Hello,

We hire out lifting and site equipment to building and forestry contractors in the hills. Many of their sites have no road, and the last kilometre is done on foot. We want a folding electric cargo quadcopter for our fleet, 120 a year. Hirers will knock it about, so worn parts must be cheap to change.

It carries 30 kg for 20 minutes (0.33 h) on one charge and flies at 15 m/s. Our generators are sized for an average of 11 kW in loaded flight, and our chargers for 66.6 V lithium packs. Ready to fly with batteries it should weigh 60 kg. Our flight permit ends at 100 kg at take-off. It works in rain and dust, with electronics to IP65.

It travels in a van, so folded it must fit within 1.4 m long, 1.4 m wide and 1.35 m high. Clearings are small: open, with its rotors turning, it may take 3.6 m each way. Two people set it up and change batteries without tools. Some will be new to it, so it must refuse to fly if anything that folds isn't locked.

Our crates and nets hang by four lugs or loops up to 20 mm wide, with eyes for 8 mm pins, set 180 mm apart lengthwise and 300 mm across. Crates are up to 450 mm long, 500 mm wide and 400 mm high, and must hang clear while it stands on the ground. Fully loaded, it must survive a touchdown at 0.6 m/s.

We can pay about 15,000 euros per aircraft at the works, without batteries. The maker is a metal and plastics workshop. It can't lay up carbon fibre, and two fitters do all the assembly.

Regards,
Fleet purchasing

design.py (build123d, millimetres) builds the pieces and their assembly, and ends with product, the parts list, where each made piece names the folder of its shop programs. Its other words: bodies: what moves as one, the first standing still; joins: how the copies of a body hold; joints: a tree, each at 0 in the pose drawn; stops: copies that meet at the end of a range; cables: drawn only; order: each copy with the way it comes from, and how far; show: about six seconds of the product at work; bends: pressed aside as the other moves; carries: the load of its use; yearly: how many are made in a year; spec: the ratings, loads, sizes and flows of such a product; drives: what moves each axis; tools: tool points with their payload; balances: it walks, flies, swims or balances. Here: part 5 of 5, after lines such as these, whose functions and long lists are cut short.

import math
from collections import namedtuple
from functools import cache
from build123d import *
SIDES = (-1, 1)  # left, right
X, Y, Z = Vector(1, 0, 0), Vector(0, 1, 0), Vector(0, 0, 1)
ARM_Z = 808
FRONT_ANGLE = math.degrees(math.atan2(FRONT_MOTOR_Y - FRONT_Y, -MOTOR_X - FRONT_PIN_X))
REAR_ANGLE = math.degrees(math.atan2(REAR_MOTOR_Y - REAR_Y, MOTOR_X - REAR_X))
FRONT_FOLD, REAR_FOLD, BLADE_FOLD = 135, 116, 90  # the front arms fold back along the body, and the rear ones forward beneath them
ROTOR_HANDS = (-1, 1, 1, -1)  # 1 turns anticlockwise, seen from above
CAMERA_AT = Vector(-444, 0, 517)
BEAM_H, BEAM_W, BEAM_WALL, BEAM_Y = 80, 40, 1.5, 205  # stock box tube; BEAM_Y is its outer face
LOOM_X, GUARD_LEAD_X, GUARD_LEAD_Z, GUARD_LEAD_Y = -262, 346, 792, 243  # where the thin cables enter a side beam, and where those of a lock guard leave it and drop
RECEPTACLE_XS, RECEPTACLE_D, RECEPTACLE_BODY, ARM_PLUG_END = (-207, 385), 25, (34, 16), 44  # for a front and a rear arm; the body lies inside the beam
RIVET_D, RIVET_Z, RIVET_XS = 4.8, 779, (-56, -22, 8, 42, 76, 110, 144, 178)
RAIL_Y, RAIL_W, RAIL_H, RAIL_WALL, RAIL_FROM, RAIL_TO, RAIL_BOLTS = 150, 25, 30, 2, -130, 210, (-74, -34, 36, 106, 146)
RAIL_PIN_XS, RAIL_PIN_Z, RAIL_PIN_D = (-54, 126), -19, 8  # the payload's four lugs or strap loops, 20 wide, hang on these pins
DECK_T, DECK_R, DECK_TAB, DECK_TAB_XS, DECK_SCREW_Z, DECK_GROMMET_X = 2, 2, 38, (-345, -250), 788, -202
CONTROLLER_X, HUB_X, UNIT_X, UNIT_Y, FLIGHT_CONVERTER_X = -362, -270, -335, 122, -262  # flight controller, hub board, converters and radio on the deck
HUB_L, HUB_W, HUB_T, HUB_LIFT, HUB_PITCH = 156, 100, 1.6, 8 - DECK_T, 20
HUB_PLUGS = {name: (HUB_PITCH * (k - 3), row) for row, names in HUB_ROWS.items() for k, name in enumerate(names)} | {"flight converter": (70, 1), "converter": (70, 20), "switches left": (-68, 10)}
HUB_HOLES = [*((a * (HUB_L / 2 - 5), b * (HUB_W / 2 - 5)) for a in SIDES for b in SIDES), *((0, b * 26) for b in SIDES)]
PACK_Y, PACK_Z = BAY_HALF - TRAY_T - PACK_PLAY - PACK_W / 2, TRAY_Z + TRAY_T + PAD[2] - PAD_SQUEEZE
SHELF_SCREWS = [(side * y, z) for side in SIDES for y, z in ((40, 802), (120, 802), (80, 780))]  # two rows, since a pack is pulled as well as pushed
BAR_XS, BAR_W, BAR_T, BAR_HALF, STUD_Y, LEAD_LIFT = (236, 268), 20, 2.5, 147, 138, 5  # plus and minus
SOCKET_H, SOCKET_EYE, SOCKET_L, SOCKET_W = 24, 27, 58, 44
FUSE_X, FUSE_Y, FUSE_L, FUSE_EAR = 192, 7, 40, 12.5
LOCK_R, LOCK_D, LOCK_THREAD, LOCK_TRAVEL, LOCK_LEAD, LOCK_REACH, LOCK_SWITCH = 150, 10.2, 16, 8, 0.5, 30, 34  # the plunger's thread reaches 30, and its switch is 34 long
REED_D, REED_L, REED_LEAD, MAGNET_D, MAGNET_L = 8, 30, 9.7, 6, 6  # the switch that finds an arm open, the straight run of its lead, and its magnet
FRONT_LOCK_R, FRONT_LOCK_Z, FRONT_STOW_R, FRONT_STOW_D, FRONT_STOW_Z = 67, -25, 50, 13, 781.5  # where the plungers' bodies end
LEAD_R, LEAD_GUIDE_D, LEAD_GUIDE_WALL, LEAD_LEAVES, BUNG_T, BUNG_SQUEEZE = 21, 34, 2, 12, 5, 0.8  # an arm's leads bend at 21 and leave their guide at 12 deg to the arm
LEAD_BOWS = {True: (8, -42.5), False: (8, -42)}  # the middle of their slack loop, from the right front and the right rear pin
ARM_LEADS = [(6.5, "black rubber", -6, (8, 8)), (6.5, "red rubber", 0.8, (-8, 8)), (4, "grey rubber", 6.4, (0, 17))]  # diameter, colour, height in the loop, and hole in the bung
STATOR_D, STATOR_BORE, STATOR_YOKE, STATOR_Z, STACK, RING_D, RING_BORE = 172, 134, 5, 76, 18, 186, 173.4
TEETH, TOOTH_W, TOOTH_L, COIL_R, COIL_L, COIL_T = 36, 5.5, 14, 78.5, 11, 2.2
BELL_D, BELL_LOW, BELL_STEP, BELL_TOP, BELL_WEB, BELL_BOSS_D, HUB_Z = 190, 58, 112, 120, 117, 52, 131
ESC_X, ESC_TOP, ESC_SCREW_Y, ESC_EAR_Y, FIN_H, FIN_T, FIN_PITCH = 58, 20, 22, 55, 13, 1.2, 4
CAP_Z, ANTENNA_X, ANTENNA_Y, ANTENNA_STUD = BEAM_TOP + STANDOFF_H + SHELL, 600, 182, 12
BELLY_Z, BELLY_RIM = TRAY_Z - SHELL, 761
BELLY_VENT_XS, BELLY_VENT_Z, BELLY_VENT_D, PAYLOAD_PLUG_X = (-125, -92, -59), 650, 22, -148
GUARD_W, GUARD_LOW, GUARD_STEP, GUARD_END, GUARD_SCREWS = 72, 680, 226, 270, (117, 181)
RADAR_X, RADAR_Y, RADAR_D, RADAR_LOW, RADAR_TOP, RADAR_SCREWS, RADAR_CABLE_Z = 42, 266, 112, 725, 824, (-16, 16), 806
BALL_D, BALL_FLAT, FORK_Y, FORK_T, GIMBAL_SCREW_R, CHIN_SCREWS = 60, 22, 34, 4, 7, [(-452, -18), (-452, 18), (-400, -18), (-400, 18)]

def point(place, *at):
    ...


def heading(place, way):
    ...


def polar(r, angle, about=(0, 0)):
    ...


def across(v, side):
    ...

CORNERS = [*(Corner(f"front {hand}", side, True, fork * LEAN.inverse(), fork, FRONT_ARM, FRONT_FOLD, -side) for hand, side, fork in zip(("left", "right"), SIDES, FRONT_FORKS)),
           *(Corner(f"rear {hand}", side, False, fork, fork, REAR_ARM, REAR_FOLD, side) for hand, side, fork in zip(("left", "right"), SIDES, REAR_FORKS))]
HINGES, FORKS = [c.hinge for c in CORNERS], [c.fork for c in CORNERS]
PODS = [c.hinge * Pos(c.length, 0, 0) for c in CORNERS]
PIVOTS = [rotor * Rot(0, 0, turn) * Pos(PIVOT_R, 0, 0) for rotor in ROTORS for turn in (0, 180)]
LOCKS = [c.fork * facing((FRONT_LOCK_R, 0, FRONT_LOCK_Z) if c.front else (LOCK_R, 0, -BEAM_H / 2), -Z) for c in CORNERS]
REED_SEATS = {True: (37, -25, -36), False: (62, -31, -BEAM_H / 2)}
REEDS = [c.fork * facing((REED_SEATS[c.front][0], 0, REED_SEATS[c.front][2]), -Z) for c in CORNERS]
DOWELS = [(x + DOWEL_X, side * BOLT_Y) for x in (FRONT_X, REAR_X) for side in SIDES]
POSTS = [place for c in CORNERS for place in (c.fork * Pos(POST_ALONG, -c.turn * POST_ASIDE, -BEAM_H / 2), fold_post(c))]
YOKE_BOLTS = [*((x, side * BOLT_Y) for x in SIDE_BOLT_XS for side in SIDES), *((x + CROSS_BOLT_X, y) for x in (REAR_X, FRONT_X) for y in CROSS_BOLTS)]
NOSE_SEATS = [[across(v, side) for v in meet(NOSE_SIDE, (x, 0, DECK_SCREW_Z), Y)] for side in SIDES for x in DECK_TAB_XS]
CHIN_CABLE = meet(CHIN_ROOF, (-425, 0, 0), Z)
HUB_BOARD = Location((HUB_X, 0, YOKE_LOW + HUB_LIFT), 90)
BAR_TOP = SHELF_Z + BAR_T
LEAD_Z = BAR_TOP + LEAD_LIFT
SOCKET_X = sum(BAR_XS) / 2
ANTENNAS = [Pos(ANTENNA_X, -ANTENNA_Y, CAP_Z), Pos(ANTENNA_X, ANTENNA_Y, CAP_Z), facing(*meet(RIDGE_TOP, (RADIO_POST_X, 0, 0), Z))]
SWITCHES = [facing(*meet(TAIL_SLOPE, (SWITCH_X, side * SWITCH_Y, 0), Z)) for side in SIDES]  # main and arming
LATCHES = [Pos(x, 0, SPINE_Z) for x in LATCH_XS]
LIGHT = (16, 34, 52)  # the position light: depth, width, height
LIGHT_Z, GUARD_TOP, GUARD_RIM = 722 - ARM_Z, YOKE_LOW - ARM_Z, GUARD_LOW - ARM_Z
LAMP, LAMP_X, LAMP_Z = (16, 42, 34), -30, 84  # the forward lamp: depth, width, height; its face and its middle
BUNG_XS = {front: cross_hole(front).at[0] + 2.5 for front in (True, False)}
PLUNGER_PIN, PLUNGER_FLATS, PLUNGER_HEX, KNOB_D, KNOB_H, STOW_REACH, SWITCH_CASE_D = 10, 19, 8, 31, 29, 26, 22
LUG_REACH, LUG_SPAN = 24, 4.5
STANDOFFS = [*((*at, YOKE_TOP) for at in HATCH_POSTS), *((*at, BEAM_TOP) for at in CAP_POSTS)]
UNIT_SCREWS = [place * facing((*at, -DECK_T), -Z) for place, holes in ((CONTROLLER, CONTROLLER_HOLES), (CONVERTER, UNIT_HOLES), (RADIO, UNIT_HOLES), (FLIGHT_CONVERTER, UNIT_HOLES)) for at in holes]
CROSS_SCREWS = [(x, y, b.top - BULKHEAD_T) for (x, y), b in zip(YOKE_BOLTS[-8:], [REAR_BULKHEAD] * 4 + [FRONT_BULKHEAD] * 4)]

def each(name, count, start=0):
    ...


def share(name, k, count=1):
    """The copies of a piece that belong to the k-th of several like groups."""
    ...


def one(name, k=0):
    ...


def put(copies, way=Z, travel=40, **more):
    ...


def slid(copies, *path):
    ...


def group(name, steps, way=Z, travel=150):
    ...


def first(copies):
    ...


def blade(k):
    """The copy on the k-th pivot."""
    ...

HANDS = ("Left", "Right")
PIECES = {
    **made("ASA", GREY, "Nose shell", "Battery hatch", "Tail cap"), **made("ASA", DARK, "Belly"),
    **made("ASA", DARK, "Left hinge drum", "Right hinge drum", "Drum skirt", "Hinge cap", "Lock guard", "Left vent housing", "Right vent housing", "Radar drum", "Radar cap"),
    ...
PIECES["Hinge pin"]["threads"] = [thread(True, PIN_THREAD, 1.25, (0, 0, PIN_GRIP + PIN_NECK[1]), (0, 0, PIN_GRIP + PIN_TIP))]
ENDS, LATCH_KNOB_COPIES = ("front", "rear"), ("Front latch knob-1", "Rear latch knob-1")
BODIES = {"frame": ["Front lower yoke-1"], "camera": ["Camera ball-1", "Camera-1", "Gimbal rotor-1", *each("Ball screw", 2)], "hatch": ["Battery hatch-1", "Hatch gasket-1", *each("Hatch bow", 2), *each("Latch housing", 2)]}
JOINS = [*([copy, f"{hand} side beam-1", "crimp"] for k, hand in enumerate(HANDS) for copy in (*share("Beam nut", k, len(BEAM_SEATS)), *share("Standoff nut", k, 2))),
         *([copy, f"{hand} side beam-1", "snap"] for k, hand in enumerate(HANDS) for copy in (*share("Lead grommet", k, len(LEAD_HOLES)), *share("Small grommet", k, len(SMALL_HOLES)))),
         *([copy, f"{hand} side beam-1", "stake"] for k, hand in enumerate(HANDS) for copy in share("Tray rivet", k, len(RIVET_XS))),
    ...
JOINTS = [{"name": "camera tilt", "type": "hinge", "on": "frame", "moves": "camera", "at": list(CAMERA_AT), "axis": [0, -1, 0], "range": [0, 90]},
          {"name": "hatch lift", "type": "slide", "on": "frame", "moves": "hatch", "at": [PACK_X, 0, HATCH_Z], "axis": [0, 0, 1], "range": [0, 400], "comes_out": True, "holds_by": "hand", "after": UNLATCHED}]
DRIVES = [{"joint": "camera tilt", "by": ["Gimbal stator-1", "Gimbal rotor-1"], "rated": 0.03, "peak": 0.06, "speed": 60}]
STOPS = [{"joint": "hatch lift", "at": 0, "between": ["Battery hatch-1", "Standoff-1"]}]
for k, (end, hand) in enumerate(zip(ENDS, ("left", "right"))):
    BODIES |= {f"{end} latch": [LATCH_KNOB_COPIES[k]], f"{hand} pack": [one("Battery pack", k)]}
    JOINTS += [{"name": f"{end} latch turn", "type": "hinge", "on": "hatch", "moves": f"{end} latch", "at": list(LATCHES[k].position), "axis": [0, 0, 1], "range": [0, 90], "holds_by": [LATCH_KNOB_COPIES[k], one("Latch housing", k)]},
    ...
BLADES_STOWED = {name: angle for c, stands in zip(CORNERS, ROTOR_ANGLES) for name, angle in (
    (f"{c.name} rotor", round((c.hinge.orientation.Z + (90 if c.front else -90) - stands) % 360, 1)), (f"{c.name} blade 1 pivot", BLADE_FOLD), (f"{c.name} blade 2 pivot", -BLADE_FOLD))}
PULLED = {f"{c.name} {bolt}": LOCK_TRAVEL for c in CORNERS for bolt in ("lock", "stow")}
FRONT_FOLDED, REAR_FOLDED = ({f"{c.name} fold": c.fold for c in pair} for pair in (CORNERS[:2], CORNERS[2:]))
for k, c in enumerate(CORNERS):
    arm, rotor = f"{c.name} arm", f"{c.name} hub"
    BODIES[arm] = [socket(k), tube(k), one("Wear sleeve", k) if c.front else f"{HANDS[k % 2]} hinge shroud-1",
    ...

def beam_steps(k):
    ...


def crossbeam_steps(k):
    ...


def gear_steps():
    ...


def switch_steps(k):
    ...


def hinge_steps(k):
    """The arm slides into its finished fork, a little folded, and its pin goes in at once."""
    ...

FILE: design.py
DECK_STEPS = [first("Avionics deck-1"), put(each("Deck nut", 2), Y, 10), put(each("Deck nut", 2, 2), -Y, 10), put(each("Board post", len(HUB_HOLES)), -Z, 15), put("Grommet-3", Z, 15),
              put(["Flight controller-1", "Converter-1", "Flight converter-1", "Radio-1"]), put(each("Unit screw", len(UNIT_SCREWS)), -Z, 15), put("Hub board-1"), put(each("Board screw", len(HUB_HOLES)), Z, 15)]
SHELF_STEPS = [first("Socket shelf-1"), put(each("Bus bar", 2)), put(each("Bar screw", 4)), put([*each("Battery socket", 2), *each("Fuse holder", 2)]), put(each("Terminal nut", 4), -Z, 25),
               put([*each("Terminal screw", 4), *each("Fuse screw", 2)])]
TRAY_STEPS = [first("Bulkhead-1"), put(each("Pack guide", 2), X, 20), put("Rear bulkhead-1", X, 20), put("Battery tray-1", -Z, 220), put(each("Pack pad", 4))]
BALL_STEPS = [first("Camera ball-1"), put(["Gimbal rotor-1", "Gimbal stator-1"], Y, 20), put(each("Ball screw", 2), -Y, 55), put("Camera-1", X, 65)]
BRACKET_STEPS = [first("Camera bracket-1"), put("Forward lamp-1", -X, 30), *group("ball", BALL_STEPS, -Z, 60), put(each("Gimbal screw", 2), Y, 15), put("Camera pivot-1", -Y, 25)]
NOSE_STEPS = [first("Nose shell-1"), *group("gimbal", BRACKET_STEPS, -CHIN_CABLE[1], 80), put(each("Bracket screw", 4), CHIN_CABLE[1], 25),
              put("Radio antenna-1", heading(ANTENNAS[2], Z)), put("Antenna nut-3", -heading(ANTENNAS[2], Z), 15)]
TAIL_STEPS = [first("Tail cap-1"), put(each("Satellite antenna", 2)), put(each("Antenna nut", 2), -Z, 15),
              put(["Main switch-1", "Arming switch-1"], heading(SWITCHES[0], Z)), put(each("Panel nut", 2), -heading(SWITCHES[0], Z), 35)]
ORDER = [
    first(["Front lower yoke-1", "Rear lower yoke-1"]), *beam_steps(0), *beam_steps(1), *crossbeam_steps(0), *crossbeam_steps(1),
    put(each("Yoke dowel", len(DOWELS)), -Z, 15), put(each("Lower yoke screw", len(YOKE_BOLTS) - len(CROSS_SCREWS)), -Z, 20), *switch_steps(2), *switch_steps(3),
    put(each("Deck spacer", 4), -Z, 20), *group("deck", DECK_STEPS, -Z, 70), put(each("Deck screw", 4), -Z, 20),
    *(step for k, place in enumerate(POSTS) for step in (
        *group(f"post {k + 1}", [first(one("Stop post", k)), {"put": [one("Post bumper", k)], "along": one("Stop post", k)}], heading(place, Z), 40), put(one("Lower post screw", k), -heading(place, Z), 25))),
    *group("shelf", SHELF_STEPS, -X, 120), put(each("Shelf screw", len(SHELF_SCREWS)), X, 40),
    put(each("Cable lug", 4), Z, 70), put(each("Terminal nut", 4, 4), -Z, 25), put(each("Terminal screw", 4, 4)), put("Terminal cover-1", Z, 60), put(each("Terminal cover screw", 2)),
    *group("tray", TRAY_STEPS, -Z, 100), put(each("Bulkhead screw", len(CROSS_SCREWS)), -Z, 20), *(put(share("Tray rivet", k, len(RIVET_XS)), Y * -side, 20) for k, side in enumerate(SIDES)),
    *group("belly", [first("Belly-1"), put("Payload socket-1", -Z), put("Panel nut-3")], -Z, 200), put(each("Rail washer", 2 * len(RAIL_BOLTS)), -Z, 15), put(each("Payload rail", 2), -Z),
    put(each("Rail screw", 2 * len(RAIL_BOLTS)), Z, 25), put(each("Rail nut", 2 * len(RAIL_BOLTS)), -Z, 25), *(put(share("Release pin", k, 2), Y * side, 45) for k, side in enumerate(SIDES)),
    *group("gear", gear_steps(), -Z, 220), put(each("Leg screw", 16), Z, 20),

    *(step for k, hand in enumerate(HANDS) for step in (
        {"group": f"{hand} drum", "steps": [first(f"{hand} hinge drum-1"), put(one("Drum grommet", k), heading(HINGES[k + 2], X), 15), put(one("Drum skirt", k), -Z)]}, slid(f"@{hand} drum", Z * -REED_L, Y * SIDES[k] * 260))),
    put(each("Drum screw", 6), Z, 20),
    *(step for k, c in enumerate(CORNERS) for step in (slid(one("Arm receptacle", k), Y * -c.side * 62, Z * 70), put(one("Receptacle nut", k), Y * c.side, 20))),
    *(step for k, side in enumerate(SIDES) for step in (
        put(f"{HANDS[k]} vent housing-1", Y * side, 120),
        *group(f"radar {k + 1}", [first(one("Radar drum", k)), put(one("Radar", k), Z, 90), put(one("Radar cap", k))], Y * side, 40),
        put([*share("Flank screw", k, 2), *share("Flank screw", k + 2, 2)], Y * -side, 70))),
    put(["Front upper yoke-1", "Rear upper yoke-1"]), put(each("Yoke dowel", len(DOWELS), len(DOWELS)), Z, 15), put(each("Upper yoke screw", len(YOKE_BOLTS)), Z, 20), *(step for k in range(4) for step in hinge_steps(k)),
    put(each("Hinge cap", 2)), put(each("Cap sleeve", 4), Z, 25), *(put(one("Upper post screw", k), heading(place, Z)) for k, place in enumerate(POSTS)),
    *(step for k in range(2) for step in group(f"guard {k + 1}", [first(one("Lock guard", k)), put(one("Position light", k), heading(HINGES[k + 2], X), 25)], -Z, 110)), put(each("Lock guard screw", 4), -Z, 90),
    put(each("Standoff", len(STANDOFFS)), Z, 20), *group("nose", NOSE_STEPS, -X, 260), *(put(one("Nose screw", k), out, 15) for k, (_, out) in enumerate(NOSE_SEATS)),
    *group("tail", TAIL_STEPS), put(each("Cover screw", 4), Z, 15),
    put(each("Blade sleeve", 8)), put(each("Blade washer", 8)), put([blade(k) for k in range(8)]), put(each("Blade shim", 8)), put(each("Disc spring", 8)), put(each("Blade washer", 8, 8)), put(each("Upper hub plate", 4)),
    *(slid(one("Blade nut", k), heading(pivot, X) * 45) for k, pivot in enumerate(PIVOTS)), put(each("Blade bolt", 8), Z, 60),
    put(each("Battery pack", 2), Z, 300), put([*each("Retainer base", 4), *each("Retainer lever", 4)], Z, 20),
    *group("hatch", [first("Battery hatch-1"), put("Hatch gasket-1", -Z, 20), put(each("Hatch bow", 2), -Z)], Z, 70),
    *(put([one("Latch housing", k), LATCH_KNOB_COPIES[k]], Z, 80, turn={"at": list(place.position), "axis": [0, 0, 1], "angle": 90}) for k, place in enumerate(LATCHES))]


def laid(d, finish, through):
    return {"d": d, "finish": finish, "through": [[body, [round(v, 2) for v in at], [round(v, 3) for v in way.normalized()]] for body, at, way in through]}


def cable(d, finish, *spots):
    """A cable from corner to corner, each a point on the frame or a (body, point) pair; it bends at four diameters."""
    spots = [(s[0], Vector(s[1])) if isinstance(s, tuple) and isinstance(s[0], str) else ("frame", Vector(s)) for s in spots]
    legs = [b[1] - a[1] for a, b in zip(spots, spots[1:])]
    rooms = [leg.length * (0.95 if k in (0, len(legs) - 1) else 0.49) for k, leg in enumerate(legs)]
    through = [(*spots[0], legs[0])]
    for k, (body, at) in enumerate(spots[1:-1]):
        cut = min(4 * d * max(math.tan(math.radians(legs[k].get_angle(legs[k + 1])) / 2), 0.3), *rooms[k:k + 2])
        through += [(body, at + leg.normalized() * cut * way, leg) for leg, way in zip(legs[k:k + 2], SIDES)]
    return laid(d, finish, [*through, (*spots[-1], legs[-1])])


def plug(name, z):
    """From a plug on the hub board up to the height z."""
    at = point(HUB_BOARD, *HUB_PLUGS[name], HUB_T + 2)
    return [at, Vector(at.X, at.Y, z)]


def flank(side, *spots):
    return [across(Vector(spot), side) for spot in spots]


def slack_loop(front):
    """Points and directions of a right arm's leads, on three arcs: out of the plug, round the loop, and round the guide on the outside of the fold."""
    c, start = CORNERS[1 if front else 3], Vector(RECEPTACLE_XS[not front], BEAM_Y + ARM_PLUG_END, ARM_Z)
    pin = Vector(c.hinge.position.X, c.hinge.position.Y, ARM_Z)
    centres, hands = [start - X * c.turn * LEAD_R, pin + Vector(LEAD_BOWS[front]), pin], [c.turn, -c.turn, c.turn]
    crossings = [math.degrees(math.atan2((b - a).Y, (b - a).X) + hand * math.asin(2 * LEAD_R / (b - a).length)) for a, b, hand in zip(centres, centres[1:], hands)]
    angles, path = [90, *crossings, (FRONT_ANGLE if front else REAR_ANGLE) + c.turn * LEAD_LEAVES], []
    for centre, hand, come, go in zip(centres, hands, angles, angles[1:]):
        sweep = hand * (go - come) % 360
        steps = math.ceil(sweep / 50)
        path += [(centre + Vector(polar(LEAD_R, angle - 90 * hand)), Vector(polar(1, angle))) for angle in (come + hand * sweep * k / steps for k in range(steps + 1))]
    return path


def into_arm(k, d, finish, z, hole):
    """From the arm's plug through the slack loop, which pays out onto the guide as the arm folds, then through the bung and down the tube to the motor controller."""
    c, arm = CORNERS[k], f"{CORNERS[k].name} arm"
    *loop, last = [(across(at + Z * z, c.side), across(way, c.side)) for at, way in slack_loop(c.front)]
    down_tube = [(arm, point(c.hinge, x, c.turn * hole[0], hole[1]), heading(c.hinge, X)) for x in (BUNG_XS[c.front] - 8, BUNG_XS[c.front] + BUNG_T, c.length + ESC_X)]
    return laid(d, finish, [*(("frame", *spot) for spot in loop), (arm, *last), *down_tube])


def into_beam(name, side, rise, lane, z):
    """From a plug on the hub board through the loom's grommet, and on inside the side beam."""
    return [*plug(name, ARM_Z + rise), *flank(side, (LOOM_X, 120, ARM_Z + rise), (LOOM_X, lane, ARM_Z + rise), (LOOM_X + 24, lane, z))]


def to_nose(y, z):
    """From between the packs through the front crossbeam."""
    return [(140, y, 805), (80, y, z), (-200, y, z)]


# Rails. 66.6 V: two packs in parallel, 165 A in loaded hover and 540 A at peak, through sockets and bus bars. A red and a black 10 mm2 lead go through each arm's plug to its motor controller (135 A peak), three 10 mm2 phases on to its stator (150 A peak).
# The main switch on the tail opens the solid-state switch in each pack, so that the bars are dead with the hatch shut. Each pack reports charge, cell voltages, heat and faults over its signal pins.
# 12 V flight, 1 A: a 5 A fuse on the plus bar feeds the flight converter, and that only the first 5 V regulator and, behind a fuse, the radio.
# 12 V service, 3 A: a second 5 A fuse and the converter feed the second regulator and, each behind its own fuse, radars, lights, lamp, camera, gimbal motor and payload socket.
# 5 V, 1 A, twice: each rail has its own input on the flight controller, and its own plug, cable and pole of each tail switch. It leaves the board through 100 ohm, so that a short there costs it 50 mA.
# Either pole of the arming switch enables the motor controllers through a diode, so on the ground that switch stops the drives. It only allows: they are started and stopped by radio, from afar.
# From take-off to landing two outputs of the flight controller hold the enable line and both packs on, whatever the tail switches and their cables do; a stop by radio drops them.
# The flight controller arms only with both packs on and eight switches in series closed: at each hinge the bolt's, and the reed switch that finds the arm open.
# A reed switch opens 8 deg (rear) or 12 deg (front) from home, and to 10 or 17 deg the socket holds a bolt back that isn't in its slot: only a seated bolt closes both.
# Three CAN pairs: a fast one loops through the four motor controllers and has 120 ohm at both ends, a slow one serves packs, radars and gimbal, and the third the payload.
# The flight controller has its own leads to the radio and the satellite antennas. The camera's signal crosses the board to the radio.
CABLES, LUG_END, LANE, RECEPTACLE_Y = [], STUD_Y + LUG_REACH, 194, BEAM_Y - BEAM_WALL - RECEPTACLE_BODY[1] / 2
for k, c in enumerate(CORNERS):
    way = -1 if c.front else 1
    mouth = RECEPTACLE_XS[not c.front] - way * (RECEPTACLE_BODY[0] / 2 - 2)
    for x, finish, z in zip(BAR_XS, ("red rubber", "black rubber"), (815, 801)):
        x += way * LUG_SPAN
        CABLES.append(cable(6.5, finish, *flank(c.side, (x, LUG_END, LEAD_Z), (x, LANE, LEAD_Z + 2), (x + way * 60, LANE, z), (mouth, RECEPTACLE_Y, z))))
    run = into_beam(c.name, c.side, -4, RECEPTACLE_Y, ARM_Z) if c.front else [*into_beam(c.name, c.side, 4, 177, 830), *flank(c.side, (340, 177, 830))]
    CABLES += [cable(4, "grey rubber", *run, *flank(c.side, (RECEPTACLE_XS[not c.front] - 14, RECEPTACLE_Y, ARM_Z + 9 * (not c.front)))), *(into_arm(k, *lead) for lead in ARM_LEADS)]
    CABLES += [cable(6.5, "black rubber", *((f"{c.name} arm", point(PODS[k], x, y, z)) for x, z in ((ESC_X + 11, ESC_TOP), (ESC_X + 11, BELL_LOW - 8), (COIL_R, STATOR_Z - COIL_T - 1)))) for y in (-7.5, 0, 7.5)]
for side, hand in zip(SIDES, ("left", "right")):
    rear, front_lock = HINGES[2 + (side > 0)], point(LOCKS[side > 0], 0, 0, LOCK_REACH + PLUNGER_HEX + 10)
    front_reed, rear_reed = ([point(REEDS[k + (side > 0)], 0, 0, REED_L + run) for run in (0, REED_LEAD)] for k in (0, 2))
    to_guard = lambda name, rise, lane, aside: [*into_beam(name, side, rise, lane, 788), *flank(side, (300, lane, 788), (GUARD_LEAD_X + aside, lane, GUARD_LEAD_Z), (GUARD_LEAD_X + aside, GUARD_LEAD_Y, GUARD_LEAD_Z),
                                                                                            (GUARD_LEAD_X + aside, GUARD_LEAD_Y, 735)), *(point(rear, x, side * aside, 735 - ARM_Z) for x in (40, 122))]
    CABLES += [cable(3, "grey rubber", *into_beam(f"radar {hand}", side, 0, 177, RADAR_CABLE_Z), *flank(side, (RADAR_X, 177, RADAR_CABLE_Z), (RADAR_X, 240, RADAR_CABLE_Z), (RADAR_X, 244, 776), (RADAR_X, RADAR_Y + 4, 776))),
               cable(3, "grey rubber", *to_guard(f"light {hand}", -7, 181, 1.6), *(point(rear, *at) for at in ((150, side * 26, -73), (205, 0, LIGHT_Z), (GUARD_END + 3 - LIGHT[0], 0, LIGHT_Z)))),
               cable(3, "grey rubber", *to_guard(f"rear {hand} lock", 7, 185, -1.6), point(rear, LOCK_R - SWITCH_CASE_D / 2, 0, LIGHT_Z)),
               cable(3, "grey rubber", *plug(f"front {hand} lock", 852), *flank(side, (-250, 211, 852), (-230, 211, 835), (-230, 211, 756), (-217, 232, 756), (-217, 310, 756), (front_lock.X, abs(front_lock.Y) - 30, front_lock.Z),
                                                                                 (front_lock.X, abs(front_lock.Y) - SWITCH_CASE_D / 2, front_lock.Z))),
               cable(2, "grey rubber", *rear_reed, point(rear, 122, 0, rear_reed[1].Z - ARM_Z), point(rear, LOCK_R - SWITCH_CASE_D / 2, 0, LIGHT_Z - 4)),
               cable(2, "grey rubber", *front_reed, point(FORKS[side > 0], FRONT_LOCK_R - SWITCH_CASE_D / 2, 0, REED_SEATS[True][2] - REED_L - REED_LEAD)),
               cable(4, "grey rubber", *flank(side, (SOCKET_X, PACK_Y - SOCKET_W / 2, 799), (SOCKET_X, 52, 799), (BAR_XS[0], 40, 799), (BAR_XS[0], 18, 799), (190, 18, 799), *to_nose(7, 821)), *plug(f"pack {hand}", 821)[::-1]),
               cable(3, "black rubber", *flank(side, (CONTROLLER_X, 52, 792), (CONTROLLER_X, 72, 792), (-345, 60, 848), (-235, 7, 848), (-200, 7, 830), (480, 7, 830), (ANTENNA_X, 140, 860), (ANTENNA_X, ANTENNA_Y, 860),
                                               (ANTENNA_X, ANTENNA_Y, CAP_Z - 12))),
               cable(3, "grey rubber", *plug(f"switches {hand}", 833), *flank(side, (-232, 2, 833), (600, 2, 833)), *(point(SWITCHES[side > 0], 0, 0, z) for z in (-50, -26))),
               cable(2, "grey rubber", *(point(SWITCHES[k], 4 * side, 0, z) for k, z in ((0, -26), (0, -40), (1, -40), (1, -26))))]
    # The converters' leads are soldered to the bars: the flight converter's come from the left, the other's from the right.
    inlet, lane = ((FLIGHT_CONVERTER_X + 20, UNIT_Y + 8), 826) if side < 0 else ((UNIT_X + 30, UNIT_Y), 823)
    CABLES.append(cable(3, "red rubber", *flank(side, (BAR_XS[0] - 4, 57, BAR_TOP + 1), (BAR_XS[0] - 4, 40, 802), (BAR_XS[0] - 4, FUSE_Y, 802), (FUSE_X + FUSE_L / 2, FUSE_Y, 802))))
    for start, finish, y in (([(FUSE_X - FUSE_L / 2, FUSE_Y, 802)], "red rubber", 1.6), ([(BAR_XS[1], 57, BAR_TOP + 1), (BAR_XS[1], 40, 801), (BAR_XS[1], 15, 801), (165, 15, 801)], "black rubber", 4.8)):
        end = [(-215, inlet[1] + y, 800), (-215, inlet[1] + y, 774)] if side < 0 else [(-290, inlet[1] + y, 800), (-290, inlet[1] + y, 776)]
        CABLES.append(cable(3, finish, *flank(side, *start, *to_nose(y, lane)), *end, (inlet[0], inlet[1] + y, end[1][2])))
CABLES += [cable(4, "grey rubber", *plug("converter", 804), (-292, 104, 804), (-292, 104, 776), (UNIT_X + 30, 104, 776)),
           cable(4, "grey rubber", *plug("flight converter", 800), (-254, 82, 800), (-254, 82, 774), (-254, UNIT_Y - 31, 774)),
           cable(4, "grey rubber", *plug("radio", 804), (-290, -108, 804), (-290, -110, 774), (UNIT_X + 27, -110, 774)),
           cable(5, "grey rubber", *plug("controller", 793), (CONTROLLER_X + 33, 0, 793)),
           cable(3, "grey rubber", (-348, -52, 777), (-348, 39 - UNIT_Y, 777)),
           cable(3, "black rubber", (UNIT_X + 27, -UNIT_Y, 774), (-285, -UNIT_Y, 774), (-285, -90, 840), *(point(ANTENNAS[2], 0, 0, z) for z in (-45, -12))),
           cable(4, "grey rubber", *plug("payload", 800), (DECK_GROMMET_X, 0, 800), (DECK_GROMMET_X, 0, 700), (PAYLOAD_PLUG_X, 0, 650), (PAYLOAD_PLUG_X, 0, BELLY_Z + 20)),
           cable(3, "grey rubber", *plug("lamp", 815), (-423, 3, 815), CAMERA_AT + Vector(20, 3, LAMP_Z), CAMERA_AT + Vector(LAMP_X + LAMP[0], 0, LAMP_Z)),
           cable(3, "grey rubber", *plug("camera", 815), (-423, -3, 815), (-424, -3, 630), CAMERA_AT + Vector(40, 0, 60), CAMERA_AT + Vector(40, 0, 18), ("camera", CAMERA_AT + Vector(26, 0, -4)), ("camera", CAMERA_AT + Vector(10, 0, -4))),
           cable(4, "grey rubber", *plug("gimbal", 820), (-427.5, 0, 820), (-427.5, 0, 630), CAMERA_AT + Vector(22, FORK_Y - 13, 60), CAMERA_AT + Vector(24, FORK_Y - 13, 26), CAMERA_AT + Vector(11, FORK_Y - 3, 7))]

SPINNING = lambda turns: {f"{c.name} rotor": hand * 360 * turns for c, hand in zip(CORNERS, ROTOR_HANDS)}
LANDED = {name: angle + SPINNING(4).get(name, 0) for name, angle in BLADES_STOWED.items()}
PACKED = {f"{c.name} rotor": round(LANDED[f"{c.name} rotor"] - c.turn * (REAR_ANGLE + REAR_FOLD), 1) for c in CORNERS[2:]}  # the rear blades swing round to lie beside the body

product = {
    "name": "Folding cargo quadcopter, 30 kg payload",
    "yearly": 120,
    "pieces": PIECES,
    "bodies": BODIES,
    "joins": JOINS,
    "joints": JOINTS,
    "stops": STOPS,
    "bends": [[pad, one("Battery pack", k // 2)] for k, pad in enumerate(each("Pack pad", 4))],
    "drives": DRIVES,
    "tools": [{"on": "Payload rail-1", "at": [sum(RAIL_PIN_XS) / 2, 0, BELLY_Z + RAIL_PIN_Z], "payload_kg": 30}],
    "balances": True,
    "carries": [{"on": each("Payload rail", 2), "newtons": 300}],
    "cables": CABLES,
    "order": ORDER,
    "show": [{"move": {**SPINNING(2), "camera tilt": 90}, "seconds": 1.3, "steady": True}, {"move": {**SPINNING(4), "camera tilt": 0}, "seconds": 1.3, "steady": True},
             {"move": PULLED | LANDED, "seconds": 0.9}, {"move": FRONT_FOLDED, "seconds": 1}, {"move": REAR_FOLDED, "seconds": 1}, {"move": PACKED | dict.fromkeys(PULLED, 0), "seconds": 0.8}],
    "spec": {"grams": 60000, "volts": 66.6, "watts": 11000, "run_hours": 0.33},
}
